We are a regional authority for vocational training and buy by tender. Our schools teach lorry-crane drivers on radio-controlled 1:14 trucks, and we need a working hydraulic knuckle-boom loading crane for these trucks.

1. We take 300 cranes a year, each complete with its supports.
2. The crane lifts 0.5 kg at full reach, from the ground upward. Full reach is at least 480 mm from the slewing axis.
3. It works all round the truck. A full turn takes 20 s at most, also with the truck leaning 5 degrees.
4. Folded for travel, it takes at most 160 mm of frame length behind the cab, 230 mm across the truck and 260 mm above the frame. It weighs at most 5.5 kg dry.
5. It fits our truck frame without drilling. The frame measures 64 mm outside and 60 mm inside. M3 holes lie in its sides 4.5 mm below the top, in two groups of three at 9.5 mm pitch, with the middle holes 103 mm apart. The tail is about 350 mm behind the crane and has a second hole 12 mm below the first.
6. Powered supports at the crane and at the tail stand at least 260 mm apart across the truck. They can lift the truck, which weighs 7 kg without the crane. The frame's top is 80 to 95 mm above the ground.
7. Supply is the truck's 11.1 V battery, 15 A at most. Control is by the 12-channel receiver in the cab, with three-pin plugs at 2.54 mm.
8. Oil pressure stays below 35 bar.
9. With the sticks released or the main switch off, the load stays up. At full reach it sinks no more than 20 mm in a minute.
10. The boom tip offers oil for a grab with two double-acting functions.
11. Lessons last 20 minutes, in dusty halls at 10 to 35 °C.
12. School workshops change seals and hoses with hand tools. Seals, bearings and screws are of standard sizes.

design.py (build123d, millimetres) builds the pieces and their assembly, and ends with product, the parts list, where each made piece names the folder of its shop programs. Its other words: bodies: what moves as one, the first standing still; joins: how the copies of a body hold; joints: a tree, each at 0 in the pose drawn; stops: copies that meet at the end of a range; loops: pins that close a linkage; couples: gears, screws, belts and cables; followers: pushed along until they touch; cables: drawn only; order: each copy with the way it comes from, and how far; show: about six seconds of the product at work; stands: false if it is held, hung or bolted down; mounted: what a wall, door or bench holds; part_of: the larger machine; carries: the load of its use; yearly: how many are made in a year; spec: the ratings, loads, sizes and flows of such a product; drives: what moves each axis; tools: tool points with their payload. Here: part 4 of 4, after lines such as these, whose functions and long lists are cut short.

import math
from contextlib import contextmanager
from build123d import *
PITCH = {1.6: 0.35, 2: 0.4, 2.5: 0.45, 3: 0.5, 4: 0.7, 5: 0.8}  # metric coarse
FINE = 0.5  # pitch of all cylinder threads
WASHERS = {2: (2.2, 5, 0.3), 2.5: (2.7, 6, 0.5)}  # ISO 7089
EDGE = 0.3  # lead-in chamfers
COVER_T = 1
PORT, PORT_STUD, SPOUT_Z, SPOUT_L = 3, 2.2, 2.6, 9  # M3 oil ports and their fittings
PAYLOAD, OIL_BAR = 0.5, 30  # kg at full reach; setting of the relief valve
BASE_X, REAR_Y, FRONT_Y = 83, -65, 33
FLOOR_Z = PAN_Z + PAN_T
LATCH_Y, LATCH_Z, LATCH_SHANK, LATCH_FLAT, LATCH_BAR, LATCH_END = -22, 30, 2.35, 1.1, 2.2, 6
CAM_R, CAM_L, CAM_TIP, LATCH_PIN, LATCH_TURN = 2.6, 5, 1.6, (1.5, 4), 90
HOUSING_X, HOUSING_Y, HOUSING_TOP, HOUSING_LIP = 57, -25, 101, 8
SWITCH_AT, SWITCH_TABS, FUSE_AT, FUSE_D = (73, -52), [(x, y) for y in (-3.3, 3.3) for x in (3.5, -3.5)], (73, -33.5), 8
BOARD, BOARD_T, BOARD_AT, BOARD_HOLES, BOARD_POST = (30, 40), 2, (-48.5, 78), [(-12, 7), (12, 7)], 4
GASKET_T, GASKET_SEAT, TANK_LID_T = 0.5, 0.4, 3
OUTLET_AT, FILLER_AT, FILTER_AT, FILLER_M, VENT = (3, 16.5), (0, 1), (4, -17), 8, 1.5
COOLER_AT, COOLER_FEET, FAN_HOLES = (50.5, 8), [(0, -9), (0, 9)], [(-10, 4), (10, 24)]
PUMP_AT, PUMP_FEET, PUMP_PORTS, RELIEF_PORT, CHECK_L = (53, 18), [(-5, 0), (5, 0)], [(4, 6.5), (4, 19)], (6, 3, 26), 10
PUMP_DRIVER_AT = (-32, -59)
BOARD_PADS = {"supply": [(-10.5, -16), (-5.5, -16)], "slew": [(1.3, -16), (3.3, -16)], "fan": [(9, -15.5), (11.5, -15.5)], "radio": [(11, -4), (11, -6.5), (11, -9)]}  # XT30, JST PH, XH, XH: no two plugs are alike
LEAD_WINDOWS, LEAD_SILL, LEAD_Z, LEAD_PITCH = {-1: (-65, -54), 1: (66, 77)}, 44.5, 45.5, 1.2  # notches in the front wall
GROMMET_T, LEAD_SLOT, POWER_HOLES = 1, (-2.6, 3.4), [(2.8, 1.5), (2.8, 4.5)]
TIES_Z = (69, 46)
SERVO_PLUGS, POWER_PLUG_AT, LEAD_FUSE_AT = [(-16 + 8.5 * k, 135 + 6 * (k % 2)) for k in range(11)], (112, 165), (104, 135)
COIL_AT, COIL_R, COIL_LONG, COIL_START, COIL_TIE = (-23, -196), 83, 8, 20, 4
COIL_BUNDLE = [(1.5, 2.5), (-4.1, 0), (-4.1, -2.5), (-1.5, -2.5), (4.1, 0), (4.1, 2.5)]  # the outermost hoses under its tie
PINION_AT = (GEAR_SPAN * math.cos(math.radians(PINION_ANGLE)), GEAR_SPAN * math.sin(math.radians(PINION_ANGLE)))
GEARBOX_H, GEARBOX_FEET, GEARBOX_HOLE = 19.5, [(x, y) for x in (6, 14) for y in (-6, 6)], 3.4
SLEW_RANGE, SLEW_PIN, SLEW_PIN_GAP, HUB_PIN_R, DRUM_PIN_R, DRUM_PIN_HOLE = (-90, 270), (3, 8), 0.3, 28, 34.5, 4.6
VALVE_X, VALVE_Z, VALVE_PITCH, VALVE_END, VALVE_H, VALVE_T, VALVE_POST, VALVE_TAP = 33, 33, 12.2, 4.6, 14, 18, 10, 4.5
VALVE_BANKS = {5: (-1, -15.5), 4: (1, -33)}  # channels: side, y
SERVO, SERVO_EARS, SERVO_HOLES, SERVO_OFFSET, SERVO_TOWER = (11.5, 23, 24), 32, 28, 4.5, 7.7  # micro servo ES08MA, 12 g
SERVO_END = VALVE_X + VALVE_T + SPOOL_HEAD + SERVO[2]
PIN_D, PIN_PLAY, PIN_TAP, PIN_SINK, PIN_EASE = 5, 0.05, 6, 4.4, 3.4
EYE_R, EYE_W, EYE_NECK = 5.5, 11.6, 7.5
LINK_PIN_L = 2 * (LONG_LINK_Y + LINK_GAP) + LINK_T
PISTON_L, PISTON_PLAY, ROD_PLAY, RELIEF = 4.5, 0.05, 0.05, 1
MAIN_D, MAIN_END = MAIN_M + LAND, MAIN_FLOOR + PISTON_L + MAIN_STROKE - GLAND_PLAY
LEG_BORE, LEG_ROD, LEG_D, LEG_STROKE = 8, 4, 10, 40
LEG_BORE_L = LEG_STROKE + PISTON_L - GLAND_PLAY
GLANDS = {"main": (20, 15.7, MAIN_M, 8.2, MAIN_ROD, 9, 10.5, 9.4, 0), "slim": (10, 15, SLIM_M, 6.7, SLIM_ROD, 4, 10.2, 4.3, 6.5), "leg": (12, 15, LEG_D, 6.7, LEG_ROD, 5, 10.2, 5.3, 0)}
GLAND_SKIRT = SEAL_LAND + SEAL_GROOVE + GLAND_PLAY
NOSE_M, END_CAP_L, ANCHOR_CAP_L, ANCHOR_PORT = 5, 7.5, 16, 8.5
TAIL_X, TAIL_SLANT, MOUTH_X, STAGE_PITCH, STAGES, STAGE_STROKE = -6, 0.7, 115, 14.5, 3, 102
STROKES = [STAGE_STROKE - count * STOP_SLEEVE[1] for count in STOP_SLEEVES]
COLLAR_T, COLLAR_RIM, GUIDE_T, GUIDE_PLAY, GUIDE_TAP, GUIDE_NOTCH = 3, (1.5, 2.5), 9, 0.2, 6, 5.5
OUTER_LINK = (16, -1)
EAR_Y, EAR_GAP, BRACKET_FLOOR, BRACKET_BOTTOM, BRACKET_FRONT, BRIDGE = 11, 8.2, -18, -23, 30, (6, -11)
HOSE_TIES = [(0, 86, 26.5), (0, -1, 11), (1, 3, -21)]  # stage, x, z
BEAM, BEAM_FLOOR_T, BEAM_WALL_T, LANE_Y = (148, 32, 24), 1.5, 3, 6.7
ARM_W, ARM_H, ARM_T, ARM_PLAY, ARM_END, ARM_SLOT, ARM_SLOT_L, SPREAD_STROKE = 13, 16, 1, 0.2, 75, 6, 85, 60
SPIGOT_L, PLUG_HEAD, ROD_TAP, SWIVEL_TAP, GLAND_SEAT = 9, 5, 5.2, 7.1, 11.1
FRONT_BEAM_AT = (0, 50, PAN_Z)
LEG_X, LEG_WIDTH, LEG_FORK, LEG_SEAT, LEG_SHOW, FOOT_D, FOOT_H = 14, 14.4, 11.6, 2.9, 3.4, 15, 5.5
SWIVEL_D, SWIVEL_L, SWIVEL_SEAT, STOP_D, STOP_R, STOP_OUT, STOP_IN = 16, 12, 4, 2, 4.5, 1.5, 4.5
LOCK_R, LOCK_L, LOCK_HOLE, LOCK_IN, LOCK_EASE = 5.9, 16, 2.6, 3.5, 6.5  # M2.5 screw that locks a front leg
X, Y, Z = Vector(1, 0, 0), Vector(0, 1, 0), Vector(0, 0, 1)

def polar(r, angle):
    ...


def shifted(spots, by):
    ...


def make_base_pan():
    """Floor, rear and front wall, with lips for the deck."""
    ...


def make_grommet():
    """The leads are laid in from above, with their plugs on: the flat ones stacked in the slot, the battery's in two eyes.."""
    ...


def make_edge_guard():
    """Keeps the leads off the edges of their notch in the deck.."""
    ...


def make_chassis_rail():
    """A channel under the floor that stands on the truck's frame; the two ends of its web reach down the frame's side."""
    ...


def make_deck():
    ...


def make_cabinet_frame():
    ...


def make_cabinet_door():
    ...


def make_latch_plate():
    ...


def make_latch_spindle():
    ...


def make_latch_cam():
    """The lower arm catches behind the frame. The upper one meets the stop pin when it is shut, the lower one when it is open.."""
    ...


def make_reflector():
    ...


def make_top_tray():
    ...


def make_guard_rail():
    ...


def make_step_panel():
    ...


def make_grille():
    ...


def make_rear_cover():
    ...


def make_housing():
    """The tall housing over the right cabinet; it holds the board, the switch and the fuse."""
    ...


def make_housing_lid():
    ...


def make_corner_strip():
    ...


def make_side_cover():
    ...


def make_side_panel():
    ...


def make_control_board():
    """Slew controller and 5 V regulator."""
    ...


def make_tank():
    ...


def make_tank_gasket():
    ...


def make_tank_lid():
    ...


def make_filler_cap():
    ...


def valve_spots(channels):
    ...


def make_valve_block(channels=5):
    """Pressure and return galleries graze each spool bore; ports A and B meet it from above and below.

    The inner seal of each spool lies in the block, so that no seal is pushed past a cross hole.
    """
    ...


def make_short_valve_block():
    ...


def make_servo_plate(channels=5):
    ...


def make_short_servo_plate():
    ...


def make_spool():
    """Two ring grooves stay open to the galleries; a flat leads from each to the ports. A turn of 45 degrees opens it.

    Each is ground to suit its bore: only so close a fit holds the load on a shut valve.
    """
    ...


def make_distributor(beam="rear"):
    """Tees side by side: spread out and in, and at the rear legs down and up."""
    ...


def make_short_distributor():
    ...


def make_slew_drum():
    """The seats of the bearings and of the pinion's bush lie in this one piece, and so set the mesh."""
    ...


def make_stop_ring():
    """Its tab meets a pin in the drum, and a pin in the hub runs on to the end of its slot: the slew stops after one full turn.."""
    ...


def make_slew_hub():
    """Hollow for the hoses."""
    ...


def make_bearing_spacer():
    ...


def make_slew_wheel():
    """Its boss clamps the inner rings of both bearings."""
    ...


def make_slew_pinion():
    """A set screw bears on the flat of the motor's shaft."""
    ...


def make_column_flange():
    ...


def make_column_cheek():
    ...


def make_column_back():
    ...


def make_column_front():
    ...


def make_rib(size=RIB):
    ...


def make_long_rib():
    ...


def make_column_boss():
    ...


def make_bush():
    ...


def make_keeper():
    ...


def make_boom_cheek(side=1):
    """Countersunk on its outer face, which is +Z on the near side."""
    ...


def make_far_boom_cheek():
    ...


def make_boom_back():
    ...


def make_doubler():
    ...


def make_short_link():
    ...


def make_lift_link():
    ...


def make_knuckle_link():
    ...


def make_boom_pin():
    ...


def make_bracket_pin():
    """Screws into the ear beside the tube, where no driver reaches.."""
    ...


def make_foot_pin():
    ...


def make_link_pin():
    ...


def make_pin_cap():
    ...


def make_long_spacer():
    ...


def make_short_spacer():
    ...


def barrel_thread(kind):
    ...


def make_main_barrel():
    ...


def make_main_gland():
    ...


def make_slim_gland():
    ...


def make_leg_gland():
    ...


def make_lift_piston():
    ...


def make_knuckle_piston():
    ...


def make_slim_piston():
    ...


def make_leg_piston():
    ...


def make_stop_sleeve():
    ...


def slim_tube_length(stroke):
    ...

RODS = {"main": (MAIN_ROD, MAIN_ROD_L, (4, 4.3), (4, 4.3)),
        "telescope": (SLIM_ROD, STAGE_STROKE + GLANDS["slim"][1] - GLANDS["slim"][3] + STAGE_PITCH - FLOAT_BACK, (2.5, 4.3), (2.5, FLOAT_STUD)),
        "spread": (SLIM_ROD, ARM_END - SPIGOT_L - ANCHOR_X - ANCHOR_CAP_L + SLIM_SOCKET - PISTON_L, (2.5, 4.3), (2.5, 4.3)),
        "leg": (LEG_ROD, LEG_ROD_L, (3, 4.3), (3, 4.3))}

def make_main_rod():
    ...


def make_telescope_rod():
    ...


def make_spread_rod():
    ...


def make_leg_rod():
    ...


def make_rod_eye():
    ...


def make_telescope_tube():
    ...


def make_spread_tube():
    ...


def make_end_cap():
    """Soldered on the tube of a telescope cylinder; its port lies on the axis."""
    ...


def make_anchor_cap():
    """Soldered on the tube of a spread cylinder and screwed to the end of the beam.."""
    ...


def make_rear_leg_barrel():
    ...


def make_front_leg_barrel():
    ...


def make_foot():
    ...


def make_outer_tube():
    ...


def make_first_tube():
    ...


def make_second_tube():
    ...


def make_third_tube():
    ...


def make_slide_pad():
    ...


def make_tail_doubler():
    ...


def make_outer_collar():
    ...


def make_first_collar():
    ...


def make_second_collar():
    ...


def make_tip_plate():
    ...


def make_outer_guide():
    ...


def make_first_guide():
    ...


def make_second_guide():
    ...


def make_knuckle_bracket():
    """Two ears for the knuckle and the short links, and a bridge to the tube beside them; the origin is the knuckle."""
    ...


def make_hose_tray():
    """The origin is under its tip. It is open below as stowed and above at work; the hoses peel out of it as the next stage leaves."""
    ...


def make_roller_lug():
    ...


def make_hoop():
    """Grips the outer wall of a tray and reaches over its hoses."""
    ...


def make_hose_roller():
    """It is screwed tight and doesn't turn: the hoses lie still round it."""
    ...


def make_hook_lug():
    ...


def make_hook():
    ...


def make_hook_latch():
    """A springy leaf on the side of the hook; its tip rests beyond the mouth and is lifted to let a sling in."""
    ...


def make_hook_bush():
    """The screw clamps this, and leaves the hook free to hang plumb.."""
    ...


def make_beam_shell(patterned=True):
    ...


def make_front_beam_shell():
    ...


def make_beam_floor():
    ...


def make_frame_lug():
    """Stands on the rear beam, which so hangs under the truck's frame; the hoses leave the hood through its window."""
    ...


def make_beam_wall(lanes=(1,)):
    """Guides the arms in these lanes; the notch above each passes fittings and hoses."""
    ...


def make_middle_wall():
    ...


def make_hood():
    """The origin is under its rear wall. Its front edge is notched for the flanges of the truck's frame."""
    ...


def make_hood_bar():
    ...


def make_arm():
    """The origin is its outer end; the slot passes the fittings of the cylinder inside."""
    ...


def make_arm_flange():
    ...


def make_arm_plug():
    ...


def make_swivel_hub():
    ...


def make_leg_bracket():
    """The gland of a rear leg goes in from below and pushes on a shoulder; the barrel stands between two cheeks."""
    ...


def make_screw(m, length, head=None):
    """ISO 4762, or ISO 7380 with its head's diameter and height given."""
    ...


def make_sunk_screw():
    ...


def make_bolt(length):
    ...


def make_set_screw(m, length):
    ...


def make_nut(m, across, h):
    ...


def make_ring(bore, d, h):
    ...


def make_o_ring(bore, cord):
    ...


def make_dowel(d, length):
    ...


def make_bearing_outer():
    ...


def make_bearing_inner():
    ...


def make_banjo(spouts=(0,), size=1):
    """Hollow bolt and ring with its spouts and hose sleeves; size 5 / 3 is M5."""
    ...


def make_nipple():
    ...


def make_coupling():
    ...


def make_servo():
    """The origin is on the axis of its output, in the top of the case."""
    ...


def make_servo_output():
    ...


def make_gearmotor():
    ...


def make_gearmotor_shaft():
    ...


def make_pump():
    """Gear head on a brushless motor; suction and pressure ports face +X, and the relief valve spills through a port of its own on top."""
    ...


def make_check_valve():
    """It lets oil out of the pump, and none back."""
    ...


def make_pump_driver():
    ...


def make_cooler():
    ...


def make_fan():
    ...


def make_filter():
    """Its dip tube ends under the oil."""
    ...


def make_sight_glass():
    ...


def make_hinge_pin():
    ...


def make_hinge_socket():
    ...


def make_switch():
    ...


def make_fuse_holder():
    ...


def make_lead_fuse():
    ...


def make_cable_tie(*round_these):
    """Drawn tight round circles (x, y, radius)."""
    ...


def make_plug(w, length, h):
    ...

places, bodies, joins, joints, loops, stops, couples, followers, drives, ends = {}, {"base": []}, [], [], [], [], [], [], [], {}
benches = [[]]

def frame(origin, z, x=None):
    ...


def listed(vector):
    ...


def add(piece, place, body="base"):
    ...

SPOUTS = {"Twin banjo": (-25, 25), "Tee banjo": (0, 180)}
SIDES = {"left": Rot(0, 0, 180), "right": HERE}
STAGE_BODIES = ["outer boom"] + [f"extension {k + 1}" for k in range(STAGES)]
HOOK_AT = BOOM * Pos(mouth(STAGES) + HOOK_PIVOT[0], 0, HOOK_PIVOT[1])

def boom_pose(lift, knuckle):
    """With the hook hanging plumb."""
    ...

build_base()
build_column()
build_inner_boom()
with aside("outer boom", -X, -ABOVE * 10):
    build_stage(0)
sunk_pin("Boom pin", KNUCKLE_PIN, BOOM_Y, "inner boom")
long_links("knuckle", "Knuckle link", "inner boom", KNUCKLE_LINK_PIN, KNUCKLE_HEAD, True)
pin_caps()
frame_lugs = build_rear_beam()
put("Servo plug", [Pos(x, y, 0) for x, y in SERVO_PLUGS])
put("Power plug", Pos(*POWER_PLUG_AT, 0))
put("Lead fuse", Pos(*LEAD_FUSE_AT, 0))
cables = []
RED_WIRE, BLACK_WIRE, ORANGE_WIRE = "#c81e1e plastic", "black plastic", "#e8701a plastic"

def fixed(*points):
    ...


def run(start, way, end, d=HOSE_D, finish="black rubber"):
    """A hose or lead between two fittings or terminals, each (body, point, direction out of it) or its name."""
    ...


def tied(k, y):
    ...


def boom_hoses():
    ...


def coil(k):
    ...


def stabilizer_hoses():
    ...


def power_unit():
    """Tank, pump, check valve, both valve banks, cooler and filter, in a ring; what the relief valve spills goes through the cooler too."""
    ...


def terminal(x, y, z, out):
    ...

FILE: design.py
def pad(name, k):
    x, y = BOARD_PADS[name][k]
    return terminal(HOUSING_X + COVER_T + BOARD_POST + BOARD_T, BOARD_AT[0] + x, BOARD_AT[1] + y, X)


def to_the_cab(side, k, plug, y=0, hole=None):
    """Through a grommet in the front wall, at place k of its stack or in an eye of its own, and over the front beam."""
    (x, z), = shifted([hole or (LEAD_SLOT[0], (k + 0.5) * LEAD_PITCH)], (sum(LEAD_WINDOWS[side]) / 2, LEAD_Z))
    return fixed((x, FRONT_Y - 2, z), (x, FRONT_Y + 3, z), (x * 0.88, 48, z + 12), ((x + plug[0]) / 2, 82, 50), (plug[0] + y, plug[1] - 25, 6)), terminal(plug[0] + y, plug[1] - 7, 1.5, -Y)


def wiring():
    plugs, top = iter(SERVO_PLUGS[1:]), VALVE_Z + SERVO_OFFSET + SERVO[1] / 2
    stacked = lambda side, k: [(x, y, LEAD_Z + (k + 0.5) * LEAD_PITCH) for x, y in ([(-63.5, 24.5)] if side < 0 else [(66.3, 5), (66.8, 22)])]
    for channels, (side, y) in VALVE_BANKS.items():
        for k, at in enumerate(valve_spots(channels)):
            x, place = side * (SERVO_END - 2 - 1.5 * k), channels - 1 - k
            way, plug = to_the_cab(side, place, next(plugs))
            edge, root = y + channels * VALVE_PITCH / 2, y + at
            over = [(x - side * 2 * (not place), root + 3, top + 1.3)] + [(x, root + 10, top + 1.3), (x, edge - 12, top + 1.3)] * (place > 1) + [(side * 67.5, edge - 0.3, top + 0.9 + 0.5 * place)]
            run(terminal(x, root, top, Z + Y), fixed(*over, *stacked(side, place)) + way, plug, 1.2, ORANGE_WIRE)
    way, plug = to_the_cab(1, 4, next(plugs))
    run(pad("radio", 1), fixed((70, -41, 69), (73.5, -41, 59), (73.5, -34, 52.3), (73.3, -17, 52), (68.5, -7, 52), *stacked(1, 4)) + way, plug, 1.2, ORANGE_WIRE)
    way, plug = to_the_cab(-1, 5, SERVO_PLUGS[0])
    run(terminal(PUMP_DRIVER_AT[0] - 17, PUMP_DRIVER_AT[1], 36, -X), fixed((-64, -57, 44), (-76, -51, 50.5), (-78.5, -35, 51), (-78, 0, 52), (-67.3, 15, 52.6), *stacked(-1, 5)) + way, plug, 1.2, ORANGE_WIRE)
    fuse_in, fuse_out = terminal(*FUSE_AT, HOUSING_TOP - 23, -Z), terminal(FUSE_AT[0], FUSE_AT[1] - 4, HOUSING_TOP - 16, -Y - Z)
    pump_in, pump_out, slew_in, slew_out = (terminal(SWITCH_AT[0] - y, SWITCH_AT[1] + x, HOUSING_TOP - 16, -Z) for x, y in SWITCH_TABS)
    side_way = lambda k: fixed((78 + k, -38 - 3 * k, 59), (81, -35 - 2 * k, 51.5 - 2 * k), (81, -24, 47.2 - 2.7 * k), (81, 4, 47.5 - 2.7 * k), (79.3, 20.5, 49.5 - 3 * k))
    way, _ = to_the_cab(1, 0, (LEAD_FUSE_AT[0], LEAD_FUSE_AT[1] - 8), hole=POWER_HOLES[1])
    run(fuse_in, fixed((74.5, -35, 68)) + side_way(0) + way, terminal(LEAD_FUSE_AT[0], LEAD_FUSE_AT[1] - 11, 4, -Y), 2.4, RED_WIRE)
    run(terminal(LEAD_FUSE_AT[0], LEAD_FUSE_AT[1] + 11, 4, Y), [], terminal(POWER_PLUG_AT[0] - 3.5, POWER_PLUG_AT[1] - 8, 4, -Y), 2.4, RED_WIRE)
    way, plug = to_the_cab(1, 0, POWER_PLUG_AT, 3.5, POWER_HOLES[0])
    run(pad("supply", 1), fixed((72, -49.5, 62.5)) + side_way(1) + way, plug, 2.4, BLACK_WIRE)
    run(fuse_in, fixed((75, -38, 70), (77, -50, 68), (72, -58, 63.5)), pad("supply", 0), 2.4, RED_WIRE)
    run(fuse_out, fixed((75, -43, 79.5), (76.3, -47.3, 80.5)), pump_in, 2.4, RED_WIRE)
    to_the_rear = lambda k: fixed((79.5 - 4 * k, -54, 58), (77.5 - 4 * k, -56.3, 52), (72 - 2 * k, -61, 47 - k), (60, -62, 46 - 2.6 * k), (50, -62, 46 - 2.6 * k), (33, -62, 45.5 - 2.6 * k), (10, -61, 38 - 2.6 * k))
    for k, (start, finish, first) in enumerate(((pump_out, RED_WIRE, (79.5, -55, 72)), (pad("supply", 1), BLACK_WIRE, (71.5, -54, 61.8)))):
        run(start, fixed(first) + to_the_rear(k), terminal(PUMP_DRIVER_AT[0] + 17, PUMP_DRIVER_AT[1], 36 - 3 * k, X), 2.4, finish)
    for k in range(3):
        z, out = 30.4 - 2.1 * k, polar(1, 200 + 12 * k)
        run(terminal(PUMP_DRIVER_AT[0] + 17, PUMP_DRIVER_AT[1], z, X), fixed(*[(x, y, z) for x, y in ((-7, -51), (-5, -25), (1, -10), (13, -6), (21.5, -2))]), terminal(PUMP_AT[0] - 29, PUMP_AT[1] + 12 * out[0], FLOOR_Z + 13 + 12 * out[1], -Y), 2, BLACK_WIRE)
    run(pad("slew", 0), fixed((68.5, -47.2, 66), (69.7, -48, 75)), slew_in, 1, RED_WIRE)
    under_the_deck = lambda k, z: [(68.5 + k, -35, z + 0.6), (66.3 + k, -24, z), (66.3 + k, -11, z)]
    for k, (finish, start, first) in enumerate(((RED_WIRE, slew_out, [(69.5, -52, 72), (69.5, -42, 60)]), (BLACK_WIRE, pad("slew", 1), [(69.5, -43, 59)]))):
        way = [*first, *under_the_deck(k, 51.7), (64, -2, 47 - k), (58, 3, 43.5 - k), (45, 4.5, 42 - k), (27, 3.8, 41 - k), (19.8, 5, 40 - k), (18.2, 11, 38 - k), (18.6, 16 + 3 * k, 36)]
        run(start, fixed(*way), terminal(PINION_AT[0] + 42, PINION_AT[1] - 2 + 4 * k, 35, X - Y), 1, finish)
        way = [(68.5 + k, -38.5 + k, 59), *under_the_deck(k, 52.8), (63, -3.8 + k, 52.8), (56, -4, 52.2 - k), (47, -4.5, 52.2 - k), (42.7, -7, 54.5 - k), (43, -8.5 - k, 60 + k)]
        run(pad("fan", k), fixed(*way), terminal(COOLER_AT[0] - 6.5, COOLER_AT[1] - 12.5, 62 + 1.2 * k, -Y), 1, finish)


def cable_ties():
    spots = [("Leg tie", f"front {side} leg swivel", frame((s * (ARM_END + PLUG_HEAD + SWIVEL_L / 2), FRONT_BEAM_AT[1] + s * LANE_Y, z), Z, toward), f"Front leg barrel-{n}")
             for n, side, s in ((1, "left", -1), (2, "right", 1)) for z, toward in zip(TIES_Z, ((-s, 0.2, 0), Y))]
    middle = sum((coil(k)[n][1] for k in range(4) for n in (COIL_TIE, COIL_TIE + 12)), Vector()) / 8
    out = (middle - Vector(*COIL_AT, middle.Z)).normalized()
    for k in range(len(HOSE_TIES)):
        (body, at), = tied(k, 0)
        along = min((point for cable in cables for point in cable["through"]), key=lambda point: math.dist(point[1], at))[2]
        spots.append(("Hose tie", body, frame(at, (along[0], 0, along[2]), Y), None))
    for piece, body, place, held in spots + [("Coil tie", "base", frame(middle, Z.cross(out), -out), None)]:
        benches[0].append({"put": [name := add(piece, place, body)], "in_place": "tied"})
        joins.extend([[name, held, "tie"]] if held else [])


boom_hoses()
cable_ties()
stabilizer_hoses()
power_unit()
wiring()


# ---------------------------------------------------------------- Pieces


def thread(male, d, start, end, pitch=None, at=(0, 0)):
    return {"male": male, "d": d, "pitch": pitch or PITCH[d], "from": [*at, start], "to": [*at, end]}


def hole_thread(d, start, along, depth, pitch=None):
    return {"male": False, "d": d, "pitch": pitch or PITCH[d], "from": list(start), "to": listed(Vector(start) + along * depth)}


def gland_threads(kind):
    _, length, m, socket, *_, nose = GLANDS[kind]
    return [thread(False, m, GLAND_SKIRT, socket - RELIEF, FINE)] + ([thread(True, NOSE_M, length + RELIEF, length + nose, FINE)] if nose else [])


def barrel_threads(kind, end):
    return [thread(True, GLANDS[kind][2], end - barrel_thread(kind), end, FINE)]


def rod_threads(kind):
    _, length, (first, a), (second, b) = RODS[kind]
    return [thread(True, first, -a, -RELIEF, min(FINE, PITCH[first])), thread(True, second, length + RELIEF, length + b, min(FINE, PITCH[second]))]


def pin_threads(length):
    return [thread(False, 3, end * length / 2, end * (length / 2 - PIN_TAP)) for end in (-1, 1)]


THREADS = {
    "Main barrel": barrel_threads("main", MAIN_END),
    "Main gland": gland_threads("main"),
    **{name: gland_threads("slim") for name in ("Telescope gland", "Spread gland")},
    **{name: gland_threads("leg") for name in ("Front leg gland", "Rear leg gland")},
    **{f"{kind.capitalize()} rod": rod_threads(kind) for kind in RODS},
    **{f"{name} piston": [thread(False, m, 0, PISTON_L, min(FINE, PITCH[m]))] for name, m in (("Lift", 4), ("Knuckle", 4), ("Slim", 2.5), ("Leg", 3))},
    **{f"{name} tube": barrel_threads("slim", slim_tube_length(stroke)) for name, stroke in (("Telescope", STAGE_STROKE), ("Spread", SPREAD_STROKE))},
    **{f"{name} leg barrel": barrel_threads("leg", LEG_BORE_L) for name in ("Front", "Rear")},
    "Rod eye": [thread(False, 4, -EYE_NECK, -PIN_D / 2, FINE)],
    "Foot": [thread(False, 3, 0, FOOT_H)],
    "Arm plug": [hole_thread(2.5, (-SPIGOT_L, 0, 0), X, ROD_TAP)],
    "Leg bracket": [hole_thread(2.5, (-SPIGOT_L, 0, 0), X, ROD_TAP)],
    "Swivel hub": [thread(False, 2.5, -SWIVEL_L / 2, SWIVEL_L / 2 - LOCK_EASE, at=(-LOCK_R, 0))],
    "Link pin": pin_threads(LINK_PIN_L),
    "Pin cap": [thread(True, 3, -4.5, -RELIEF)],
    "Filler cap": [thread(True, FILLER_M, -4, -RELIEF, FINE)],
    "Tank lid": [thread(False, FILLER_M, 0, TANK_LID_T, FINE, FILLER_AT)],
    "Latch spindle": [thread(True, 3, -LATCH_END, -LATCH_SHANK)],
    "Bracket pin": [thread(True, 4, EAR_GAP + RELIEF, EAR_Y + EDGE, FINE)],
    "Knuckle bracket": [hole_thread(4, (OUTER_LINK[0], -EAR_GAP, OUTER_LINK[1]), -Y, EAR_Y - EAR_GAP, FINE)],
}

STEEL, SHEET, STAINLESS, BRASS, ALUMINIUM, ACETAL = "mild steel S235", "steel DC01", "stainless steel 303", "brass C360", "aluminium 6061-T6", "acetal (POM)"
RED, BLACK, GREY, BRIGHT = "#d8141e paint", "#1b1c1e paint", "#2c2f30 paint", "stainless steel"
MADE = [
    (SHEET, BLACK, ["Base pan", "Chassis rail", "Cabinet frame", "Top tray", "Housing", "Housing lid", "Side cover", "Side panel", "Front beam shell", "Beam floor", "Hood bar", "Latch plate", "Guard rail", "Arm flange"]),
    (SHEET, GREY, ["Cabinet door", "Rear cover", "Grille", "Corner strip", "Beam shell", "Hood"]),
    (SHEET, RED, ["Column back", "Column front", "Rib", "Long rib", "Boom back", "Doubler", "Tail doubler", "Hose tray", "Hoop"]),
    (SHEET, "zinc steel", ["Servo plate", "Short servo plate", "Latch cam", "Keeper"]),
    (STEEL, BLACK, ["Deck", "Frame lug", "End wall", "Middle wall", "Arm", "Arm plug", "Leg bracket", "Tip plate", "Hook lug", "Short link", "Lift link", "Knuckle link"]),
    (STEEL, GREY, ["Step panel"]),
    (STEEL, RED, ["Column flange", "Column cheek", "Column boss", "Boom cheek", "Far boom cheek", "Knuckle bracket", "Outer collar", "First collar", "Second collar", "Roller lug", "Hook"]),
    (SHEET, RED, ["Outer tube"]),
    (SHEET, BLACK, ["First tube", "Second tube", "Third tube"]),
    (BRASS, BLACK, ["Telescope tube"]),
    ("steel C45", "blackened steel", ["Slew wheel", "Slew pinion"]),
    ("stainless steel 420", BRIGHT, ["Boom pin", "Bracket pin", "Foot pin", "Link pin"]),
    (STAINLESS, BRIGHT, ["Pin cap", "Main rod", "Telescope rod", "Spread rod", "Leg rod", "Spool", "Foot", "Rod eye", "Rear leg barrel", "Front leg barrel", "Rear leg gland", "Swivel hub", "Latch spindle"]),
    (STAINLESS, BLACK, ["Front leg gland"]),
    (BRASS, "brass", ["Valve block", "Short valve block", "Distributor", "Short distributor", "Stop sleeve", "Lift piston", "Knuckle piston", "Slim piston", "Leg piston", "Spread tube", "Anchor cap", "Spread gland"]),
    (BRASS, BLACK, ["Main barrel", "Main gland", "Telescope gland"]),
    (BRASS, RED, ["End cap"]),
    ("phosphor bronze", "bronze", ["Bush", "Hook bush", "Long spacer", "Short spacer"]),
    (ALUMINIUM, BLACK, ["Slew drum", "Tank", "Tank lid"]),
    (ALUMINIUM, "aluminium", ["Slew hub", "Bearing spacer", "Filler cap"]),
    (ACETAL, "black plastic", ["Slide pad", "Hook latch", "Hose roller", "Outer guide", "First guide", "Second guide", "Stop ring"]),
    ("rubber NBR", "black rubber", ["Tank gasket", "Grommet", "Edge guard"]),
    ("acrylic", "#e0a010 plastic", ["Reflector"]),
    ("FR4", "green", ["Control board"]),
]
PORT_THREAD = [thread(True, PORT, 0, -PORT_STUD)]
BOUGHT = {
    **{f"Screw {size}": {"bought": f"ISO4762 {size}", "finish": BRIGHT} for size in ("M1.6x3", "M2x3", "M2x5", "M2x6", "M2x8", "M2x10", "M2x12", "M2.5x5", "M2.5x10", "M4x16")},
    **{f"Black screw {size}": {"bought": f"ISO4762 {size}", "finish": "blackened steel"} for size in ("M2x8", "M2.5x6", "M2.5x16", "M3x16")},  # class 12.9
    **{f"Button screw {size}": {"bought": f"ISO7380 {size}", "finish": finish} for size, finish in (("M3x6", BRIGHT), ("M3x12", "blackened steel"))},
    **{f"Nut {size}": {"bought": f"ISO4032 {size}", "finish": BRIGHT} for size in ("M1.6", "M2", "M2.5", "M3")},
    "Thin nut M5x0.5": {"bought": "ISO4035 M5x0.5", "finish": "blackened steel"},
    **{f"Washer M{m}": {"bought": f"ISO7089 M{m}", "finish": BRIGHT} for m in WASHERS},
    **{f"O-ring {size}": {"bought": f"ORING {size}", "material": "rubber NBR"} for size in ("3x1", "4x1", "4.2x1", "6x1", "6.2x1", "7x0.8", "9x0.8", "16x0.8", "3x1.8", "12x1.5")},
    **{f"Bolt {size}": {"bought": f"ISO4017 {size}", "finish": BRIGHT} for size in ("M1.6x3", "M1.6x4")},
    "Countersunk screw M3x6": {"bought": "ISO10642 M3x6", "finish": BRIGHT},
    **{f"Set screw {size}": {"bought": f"ISO4026 {size}"} for size in ("M2x3", "M2.5x3")},
    "Plug M3": {"bought": "ISO4026 M3x3"},
    "Lock nut M3": {"bought": "ISO10511 M3", "finish": "blackened steel"},
    **{f"Dowel {size}": {"bought": f"ISO2338 {size}"} for size in ("1.5x4", "2x10", "3x8")},
    "Stop pin": {"bought": "hardened dowel pin ISO 8734, 2 x 6", "material": "bearing steel 100Cr6", "finish": "steel", "grams": 0.15},
    "Board post": {"bought": "spacer sleeve 4 x 2.2 x 4", "material": "PA6", "finish": "white plastic", "grams": 0.05},
    "Banjo": {"bought": "hydraulic banjo fitting M3 with seals and sleeve, for 2.5 mm hose", "material": "brass", "finish": "nickel", "grams": 1, "threads": PORT_THREAD},
    "Twin banjo": {"bought": "hydraulic twin banjo fitting M3 with seals and sleeves, for 2.5 mm hose", "material": "brass", "finish": "nickel", "grams": 1.4, "threads": PORT_THREAD},
    "Tee banjo": {"bought": "hydraulic tee banjo fitting M3 with seals and sleeves, for 2.5 mm hose", "material": "brass", "finish": "brass", "grams": 1.4, "threads": PORT_THREAD},
    **{name: {"bought": f"cable tie 1.8 x {length}", "material": "PA6", "finish": "black plastic", "grams": 0.1, "flexible": True} for name, length in (("Leg tie", 60), ("Hose tie", 60), ("Coil tie", 71))},
    "Servo plug": {"bought": "servo plug, 3 pins at 2.54 mm, keyed", "material": "PA6", "finish": "black plastic", "grams": 0.5},
    "Power plug": {"bought": "XT60 plug 60 A", "material": "PA6", "finish": "#e8c020 plastic", "grams": 3.5},
    "Large banjo": {"bought": "hydraulic banjo fitting M5 with seals and sleeve, for 4 mm hose", "material": "brass", "finish": "brass", "grams": 4, "threads": [thread(True, 5, 0, -PORT_STUD * 5 / 3)]},
    "Nipple": {"bought": "hydraulic nipple M3 with seal and sleeve, for 2.5 mm hose", "material": "brass", "finish": "brass", "grams": 0.8, "threads": PORT_THREAD},
    "Coupling": {"bought": "hydraulic quick coupling M4 with dust cap, for 2.5 mm hose", "material": "brass", "finish": "#4a4c4e paint", "grams": 2, "threads": [thread(True, 4, 0, -COLLAR_T)]},
    "Sight glass": {"bought": "oil sight plug M5", "material": "brass", "finish": "brass", "grams": 1.2, "threads": [thread(True, 5, 0, -3)]},
    "Filter": {"bought": "oil return filter M5 with dip tube, 100 mesh", "material": "aluminium", "finish": "aluminium", "grams": 6, "threads": [thread(True, 5, 0, -3), hole_thread(PORT, (-5.3, 0, 6.5), X, 3.5)]},
    "Cooler": {"bought": "oil cooler 27 x 28 x 7", "material": "aluminium", "finish": BLACK, "grams": 12,
               "threads": [*(hole_thread(PORT, (0, -13.5, z), Y, 3.5) for z in (7, 21)), *(hole_thread(2, (x, y, 0), Z, 3.8) for x, y in COOLER_FEET), *(hole_thread(2, (-3.5, y, z + 0.5), X, 2.4) for y, z in FAN_HOLES)]},
    "Fan": {"bought": "fan 25 x 25 x 6, 5 V 0.5 W", "material": "PBT-GF30", "finish": "black plastic", "grams": 5},
    "Pump": {"bought": "hydraulic gear pump 0.25 l/min with relief valve 3 MPa, relief port M3 and brushless motor 11.1 V 90 W", "material": "aluminium", "finish": "aluminium", "grams": 85,
             "threads": [*(hole_thread(5, (9, y, z), -X, 5) for y, z in PUMP_PORTS), hole_thread(PORT, RELIEF_PORT, -Z, 3.5), *(hole_thread(2, (x, y, 0), Z, 5) for x, y in PUMP_FEET)]},
    "Check valve": {"bought": "hydraulic check valve, M5 stud to M3 port, with seal", "material": "brass", "finish": "brass", "grams": 3.5, "threads": [thread(True, 5, 0, -4), hole_thread(PORT, (0, 0, CHECK_L), -Z, 3.5)]},
    "Pump driver": {"bought": "brushless speed controller 40 A, 7.4 to 11.1 V", "material": "ABS", "finish": "#20509a plastic", "grams": 14},
    "Gearmotor": {"bought": "worm gear motor 12 V 3 W, 20 rpm, 0.33 N m", "material": "steel", "finish": "zinc steel", "grams": 62, "threads": [hole_thread(2, (x, y, 0), Z, 5) for x, y in GEARBOX_FEET]},
    "Gearmotor shaft": {"bought": "worm gear motor 12 V 3 W, 20 rpm, 0.33 N m", "material": "steel", "finish": "steel", "grams": 2},
    "Servo": {"bought": "micro servo 5 V, 23 x 11.5 x 24, metal gears, 0.2 N m", "material": "ABS", "finish": "#24242c plastic", "grams": 12},
    "Servo output": {"bought": "micro servo 5 V, 23 x 11.5 x 24, metal gears, 0.2 N m", "material": "brass", "finish": "brass", "grams": 1},
    "Bearing outer ring": {"bought": "ball bearing 6808-2RS, 40 x 52 x 7", "material": "bearing steel 100Cr6", "finish": "steel", "grams": 22},
    "Bearing inner ring": {"bought": "ball bearing 6808-2RS, 40 x 52 x 7", "material": "bearing steel 100Cr6", "finish": "steel", "grams": 11},
    "Hinge pin": {"bought": "weld-on barrel hinge 2.6 x 11", "material": "stainless steel 304", "finish": BRIGHT, "grams": 0.3},
    "Hinge socket": {"bought": "weld-on barrel hinge 2.6 x 11", "material": "stainless steel 304", "finish": BRIGHT, "grams": 0.2},
    "Main switch": {"bought": "snap-in rocker switch KCD1, two poles, 10 A, for a cut-out of 19 x 13", "material": "PA6", "finish": "black plastic", "grams": 4},
    "Lead fuse": {"bought": "in-line holder with mini blade fuse, 15 A", "material": "PA6", "finish": "black plastic", "grams": 4},
    "Fuse holder": {"bought": "snap-in panel fuse holder with fuse 3.6 x 10, 10 A", "material": "PBT-GF30", "finish": "black plastic", "grams": 4},
}
pieces = {name: {"folder": name.lower().replace(" ", "_"), "material": material, "finish": finish, **({"threads": THREADS[name]} if name in THREADS else {})}
          for material, finish, names in MADE for name in names} | BOUGHT


def copies(piece, shape):
    return [place * shape for place in places[piece]]


if __name__ == "__main__":
    assembly = Compound(children=[
        *copies("Base pan", make_base_pan()),  # Base pan
        *copies("Chassis rail", make_chassis_rail()),  # Chassis rail
        *copies("Grille", make_grille()),  # Grille
        *copies("Step panel", make_step_panel()),  # Step panel
        *copies("Beam floor", make_beam_floor()),  # Beam floor
        *copies("End wall", make_beam_wall()),  # End wall
        *copies("Middle wall", make_middle_wall()),  # Middle wall
        *copies("Front beam shell", make_front_beam_shell()),  # Front beam shell
        *copies("Grommet", make_grommet()),  # Grommet
        *copies("Edge guard", make_edge_guard()),  # Edge guard
        *copies("Distributor", make_distributor()),  # Distributor
        *copies("Short distributor", make_short_distributor()),  # Short distributor
        *copies("Slew pinion", make_slew_pinion()),  # Slew pinion
        *copies("Valve block", make_valve_block()),  # Valve block
        *copies("Spool", make_spool()),  # Spool
        *copies("Servo plate", make_servo_plate()),  # Servo plate
        *copies("Short valve block", make_short_valve_block()),  # Short valve block
        *copies("Short servo plate", make_short_servo_plate()),  # Short servo plate
        *copies("Deck", make_deck()),  # Deck
        *copies("Housing", make_housing()),  # Housing
        *copies("Housing lid", make_housing_lid()),  # Housing lid
        *copies("Control board", make_control_board()),  # Control board
        *copies("Tank", make_tank()),  # Tank
        *copies("Tank gasket", make_tank_gasket()),  # Tank gasket
        *copies("Tank lid", make_tank_lid()),  # Tank lid
        *copies("Filler cap", make_filler_cap()),  # Filler cap
        *copies("Slew drum", make_slew_drum()),  # Slew drum
        *copies("Bearing spacer", make_bearing_spacer()),  # Bearing spacer
        *copies("Stop ring", make_stop_ring()),  # Stop ring
        *copies("Slew hub", make_slew_hub()),  # Slew hub
        *copies("Slew wheel", make_slew_wheel()),  # Slew wheel
        *copies("Top tray", make_top_tray()),  # Top tray
        *copies("Guard rail", make_guard_rail()),  # Guard rail
        *copies("Cabinet frame", make_cabinet_frame()),  # Cabinet frame

        *copies("Cabinet door", make_cabinet_door()),  # Cabinet door
        *copies("Latch plate", make_latch_plate()),  # Latch plate
        *copies("Latch spindle", make_latch_spindle()),  # Latch spindle
        *copies("Latch cam", make_latch_cam()),  # Latch cam
        *copies("Reflector", make_reflector()),  # Reflector
        *copies("Rear cover", make_rear_cover()),  # Rear cover
        *copies("Side cover", make_side_cover()),  # Side cover
        *copies("Side panel", make_side_panel()),  # Side panel
        *copies("Corner strip", make_corner_strip()),  # Corner strip
        *copies("Arm", make_arm()),  # Arm
        *copies("Arm plug", make_arm_plug()),  # Arm plug
        *copies("Spread tube", make_spread_tube()),  # Spread tube
        *copies("Anchor cap", make_anchor_cap()),  # Anchor cap
        *copies("Spread rod", make_spread_rod()),  # Spread rod
        *copies("Slim piston", make_slim_piston()),  # Slim piston
        *copies("Spread gland", make_slim_gland()),  # Spread gland
        *copies("Swivel hub", make_swivel_hub()),  # Swivel hub
        *copies("Front leg barrel", make_front_leg_barrel()),  # Front leg barrel
        *copies("Leg rod", make_leg_rod()),  # Leg rod
        *copies("Leg piston", make_leg_piston()),  # Leg piston
        *copies("Front leg gland", make_leg_gland()),  # Front leg gland
        *copies("Foot", make_foot()),  # Foot
        *copies("Column flange", make_column_flange()),  # Column flange
        *copies("Column cheek", make_column_cheek()),  # Column cheek
        *copies("Column back", make_column_back()),  # Column back
        *copies("Column front", make_column_front()),  # Column front
        *copies("Column boss", make_column_boss()),  # Column boss
        *copies("Rib", make_rib()),  # Rib
        *copies("Long rib", make_long_rib()),  # Long rib
        *copies("Bush", make_bush()),  # Bush
        *copies("Main barrel", make_main_barrel()),  # Main barrel
        *copies("Main rod", make_main_rod()),  # Main rod
        *copies("Lift piston", make_lift_piston()),  # Lift piston
        *copies("Main gland", make_main_gland()),  # Main gland
        *copies("Rod eye", make_rod_eye()),  # Rod eye
        *copies("Short spacer", make_short_spacer()),  # Short spacer
        *copies("Foot pin", make_foot_pin()),  # Foot pin
        *copies("Keeper", make_keeper()),  # Keeper
        *copies("Boom back", make_boom_back()),  # Boom back
        *copies("Boom cheek", make_boom_cheek()),  # Boom cheek
        *copies("Doubler", make_doubler()),  # Doubler
        *copies("Far boom cheek", make_far_boom_cheek()),  # Far boom cheek
        *copies("Knuckle piston", make_knuckle_piston()),  # Knuckle piston
        *copies("Long spacer", make_long_spacer()),  # Long spacer
        *copies("Boom pin", make_boom_pin()),  # Boom pin
        *copies("Short link", make_short_link()),  # Short link
        *copies("Link pin", make_link_pin()),  # Link pin
        *copies("Lift link", make_lift_link()),  # Lift link
        *copies("Outer tube", make_outer_tube()),  # Outer tube
        *copies("Tail doubler", make_tail_doubler()),  # Tail doubler
        *copies("Outer collar", make_outer_collar()),  # Outer collar
        *copies("Hose tray", make_hose_tray()),  # Hose tray
        *copies("Roller lug", make_roller_lug()),  # Roller lug
        *copies("Hoop", make_hoop()),  # Hoop
        *copies("Knuckle bracket", make_knuckle_bracket()),  # Knuckle bracket
        *copies("Hose roller", make_hose_roller()),  # Hose roller
        *copies("Telescope tube", make_telescope_tube()),  # Telescope tube
        *copies("End cap", make_end_cap()),  # End cap
        *copies("Telescope rod", make_telescope_rod()),  # Telescope rod
        *copies("Stop sleeve", make_stop_sleeve()),  # Stop sleeve
        *copies("Telescope gland", make_slim_gland()),  # Telescope gland
        *copies("First tube", make_first_tube()),  # First tube
        *copies("First collar", make_first_collar()),  # First collar
        *copies("Second tube", make_second_tube()),  # Second tube
        *copies("Second collar", make_second_collar()),  # Second collar
        *copies("Third tube", make_third_tube()),  # Third tube
        *copies("Tip plate", make_tip_plate()),  # Tip plate
        *copies("Hook lug", make_hook_lug()),  # Hook lug
        *copies("Hook", make_hook()),  # Hook
        *copies("Hook latch", make_hook_latch()),  # Hook latch
        *copies("Hook bush", make_hook_bush()),  # Hook bush
        *copies("Second guide", make_second_guide()),  # Second guide
        *copies("Slide pad", make_slide_pad()),  # Slide pad
        *copies("First guide", make_first_guide()),  # First guide
        *copies("Outer guide", make_outer_guide()),  # Outer guide
        *copies("Bracket pin", make_bracket_pin()),  # Bracket pin
        *copies("Knuckle link", make_knuckle_link()),  # Knuckle link
        *copies("Pin cap", make_pin_cap()),  # Pin cap
        *copies("Beam shell", make_beam_shell()),  # Beam shell
        *copies("Frame lug", make_frame_lug()),  # Frame lug
        *copies("Hood bar", make_hood_bar()),  # Hood bar
        *copies("Leg bracket", make_leg_bracket()),  # Leg bracket
        *copies("Arm flange", make_arm_flange()),  # Arm flange
        *copies("Rear leg barrel", make_rear_leg_barrel()),  # Rear leg barrel
        *copies("Rear leg gland", make_leg_gland()),  # Rear leg gland
        *copies("Hood", make_hood()),  # Hood
        *copies("Nut M2", make_nut(2, 4, 1.6)),  # Nut M2
        *copies("Nipple", make_nipple()),  # Nipple
        *copies("Banjo", make_banjo()),  # Banjo
        *copies("Screw M2x12", make_screw(2, 12)),  # Screw M2x12
        *copies("Gearmotor", make_gearmotor()),  # Gearmotor
        *copies("Gearmotor shaft", make_gearmotor_shaft()),  # Gearmotor shaft
        *copies("Set screw M2.5x3", make_set_screw(2.5, 3)),  # Set screw M2.5x3
        *copies("Pump", make_pump()),  # Pump
        *copies("Check valve", make_check_valve()),  # Check valve
        *copies("Large banjo", make_banjo(size=5 / 3)),  # Large banjo
        *copies("Pump driver", make_pump_driver()),  # Pump driver
        *copies("O-ring 6x1", make_o_ring(6, 1)),  # O-ring 6x1
        *copies("O-ring 4.2x1", make_o_ring(4.2, 1)),  # O-ring 4.2x1
        *copies("Screw M2x5", make_screw(2, 5)),  # Screw M2x5
        *copies("Servo", make_servo()),  # Servo
        *copies("Servo output", make_servo_output()),  # Servo output
        *copies("Set screw M2x3", make_set_screw(2, 3)),  # Set screw M2x3
        *copies("Screw M1.6x3", make_screw(1.6, 3)),  # Screw M1.6x3
        *copies("Plug M3", make_set_screw(3, 3)),  # Plug M3
        *copies("Tee banjo", make_banjo(SPOUTS["Tee banjo"])),  # Tee banjo
        *copies("Nut M1.6", make_nut(1.6, 3.2, 1.3)),  # Nut M1.6
        *copies("Board post", make_ring(2.2, 4, BOARD_POST)),  # Board post
        *copies("Screw M2x10", make_screw(2, 10)),  # Screw M2x10
        *copies("Main switch", make_switch()),  # Main switch
        *copies("Fuse holder", make_fuse_holder()),  # Fuse holder
        *copies("Sight glass", make_sight_glass()),  # Sight glass
        *copies("Screw M2x8", make_screw(2, 8)),  # Screw M2x8
        *copies("Filter", make_filter()),  # Filter
        *copies("Screw M2x6", make_screw(2, 6)),  # Screw M2x6
        *copies("Washer M2", make_ring(*WASHERS[2])),  # Washer M2
        *copies("Cooler", make_cooler()),  # Cooler
        *copies("Fan", make_fan()),  # Fan
        *copies("Bearing outer ring", make_bearing_outer()),  # Bearing outer ring
        *copies("Bearing inner ring", make_bearing_inner()),  # Bearing inner ring
        *copies("Dowel 3x8", make_dowel(*SLEW_PIN)),  # Dowel 3x8
        *copies("Screw M2.5x5", make_screw(2.5, 5)),  # Screw M2.5x5
        *copies("Screw M2.5x10", make_screw(2.5, 10)),  # Screw M2.5x10
        *copies("Screw M2x3", make_screw(2, 3)),  # Screw M2x3
        *copies("Hinge pin", make_hinge_pin()),  # Hinge pin
        *copies("Hinge socket", make_hinge_socket()),  # Hinge socket
        *copies("Dowel 2x10", make_dowel(2, 10)),  # Dowel 2x10
        *copies("Dowel 1.5x4", make_dowel(*LATCH_PIN)),  # Dowel 1.5x4
        *copies("O-ring 3x1.8", make_o_ring(3, 1.8)),  # O-ring 3x1.8
        *copies("Nut M3", make_nut(3, 5.5, 2.4)),  # Nut M3
        *copies("Bolt M1.6x3", make_bolt(3)),  # Bolt M1.6x3
        *copies("Bolt M1.6x4", make_bolt(4)),  # Bolt M1.6x4
        *copies("O-ring 3x1", make_o_ring(3, 1)),  # O-ring 3x1
        *copies("Black screw M2.5x6", make_screw(2.5, 6)),  # Black screw M2.5x6
        *copies("Stop pin", make_dowel(STOP_D, STOP_IN + STOP_OUT)),  # Stop pin
        *copies("O-ring 6.2x1", make_o_ring(6.2, 1)),  # O-ring 6.2x1
        *copies("O-ring 4x1", make_o_ring(4, 1)),  # O-ring 4x1
        *copies("O-ring 7x0.8", make_o_ring(7, 0.8)),  # O-ring 7x0.8
        *copies("O-ring 9x0.8", make_o_ring(9, 0.8)),  # O-ring 9x0.8
        *copies("O-ring 16x0.8", make_o_ring(16, 0.8)),  # O-ring 16x0.8
        *copies("O-ring 12x1.5", make_o_ring(12, 1.5)),  # O-ring 12x1.5
        *copies("Screw M4x16", make_screw(4, 16)),  # Screw M4x16
        *copies("Black screw M2.5x16", make_screw(2.5, 16)),  # Black screw M2.5x16
        *copies("Button screw M3x6", make_screw(3, 6, (5.7, 1.65))),  # Button screw M3x6
        *copies("Countersunk screw M3x6", make_sunk_screw()),  # Countersunk screw M3x6
        *copies("Black screw M3x16", make_screw(3, 16)),  # Black screw M3x16
        *copies("Twin banjo", make_banjo(SPOUTS["Twin banjo"])),  # Twin banjo
        *copies("Coupling", make_coupling()),  # Coupling
        *copies("Button screw M3x12", make_screw(3, 12, (5.7, 1.65))),  # Button screw M3x12
        *copies("Lock nut M3", make_nut(3, 5.5, 4)),  # Lock nut M3
        *copies("Black screw M2x8", make_screw(2, 8)),  # Black screw M2x8
        *copies("Nut M2.5", make_nut(2.5, 5, 2)),  # Nut M2.5
        *copies("Washer M2.5", make_ring(*WASHERS[2.5])),  # Washer M2.5
        *copies("Thin nut M5x0.5", make_nut(NOSE_M, 8, 2.5)),  # Thin nut M5x0.5
        *copies("Servo plug", make_plug(7.8, 14, 2.8)),  # Servo plug
        *copies("Power plug", make_plug(15.5, 16, 8)),  # Power plug
        *copies("Lead fuse", make_lead_fuse()),  # Lead fuse
        *copies("Leg tie", make_cable_tie((0, 0, LEG_D / 2), (6.9, 0, 1.5))),  # Leg tie
        *copies("Hose tie", make_cable_tie((4, 0, 1.5), (-4, 0, 1.5))),  # Hose tie
        *copies("Coil tie", make_cable_tie(*[(x, y, 1.4) for x, y in COIL_BUNDLE])),  # Coil tie
    ])

product = {
    "name": "Hydraulic knuckle-boom loading crane, 1:14",
    "yearly": 300,
    "pieces": pieces,
    "bodies": bodies,
    "joins": joins,
    "joints": joints,
    "stops": stops,
    "loops": loops,
    "couples": couples,
    "followers": followers,
    "drives": drives,
    "tools": [{"on": "Hook-1", "at": listed(HOOK_AT.position), "payload_kg": PAYLOAD}],
    # 11.1 V, 12 A at most: the truck's 3S battery, through the XT60 plug and, right behind it, a 15 A fuse in the lead.
    #   Pump motor, 4 A against the relief valve, 8 A at most: 10 A fuse, one pole of the main switch, 40 A brushless controller, three phase leads.
    #   Slew motor, 0.3 A: DRV8871 on the control board, which holds it to 0.6 A on a stop; one of its two leads passes the switch's other pole. The worm holds it without a brake.
    # 5 V, 5 A: step-down regulator on the control board; it feeds the truck's receiver through the board's servo lead.
    #   Nine valve servos, 0.3 A each in motion: one three-core lead each to the receiver.
    #   Fan, 0.1 A: two leads from the board.
    # The main switch cuts both motors. It leaves servos and receiver live, so that the valves still shut.
    # Signals, 1 to 2 ms: one receiver channel for each servo, the pump controller and the board. There are no encoders.
    #   The pump's channel is mixed to the valves' sticks: it runs only while a valve is open.
    #   The receiver's fail-safe is set to stop pump and slew, and to centre the valves.
    # Oil, 3 MPa: tank, pump, check valve, both valve banks, cooler, filter; the relief valve spills into the cooler; two hoses from each valve to its cylinders.
    "cables": cables,
    "order": benches[0],
    "stands": False,
    "part_of": "1:14 model truck",
    "mounted": ["Chassis rail-1", "Chassis rail-2", *frame_lugs],
    "show": [
        {"move": {f"{beam} {side} arm": SPREAD_STROKE for beam in ("front", "rear") for side in SIDES}, "seconds": 0.8},
        {"move": boom_pose(95, 0), "seconds": 1.2},
        {"move": {**boom_pose(95, 125), "slew": 70}, "seconds": 1.4},
        {"move": {**boom_pose(70, 125), **dict(zip(STAGE_BODIES[1:], STROKES))}, "seconds": 1.4},
        {"move": {**boom_pose(85, 150), "slew": 140}, "seconds": 1.2},
    ],
    "carries": [{"on": ["Hook-1"], "newtons": 9.81 * PAYLOAD}],
    "spec": {
        "grams": 4500,
        "volts": 11.1,
        "loads": [{"in": name, "bar": OIL_BAR} for name in ("Main barrel-1", "Telescope tube-1", "Rear leg barrel-1", "Valve block-1")] + [{"in": "Tank-1", "bar": 0.1}],  # the tank is vented
        "flows": [{"of": "oil", "bar": OIL_BAR, "in": listed(ends["pressure 5"][1] - Z), "out": listed(ends["lift A"][1] - X), "open": {"lift valve": 45}, "shut": {"lift valve": 0}, "bore": 0.4}],
    },
}
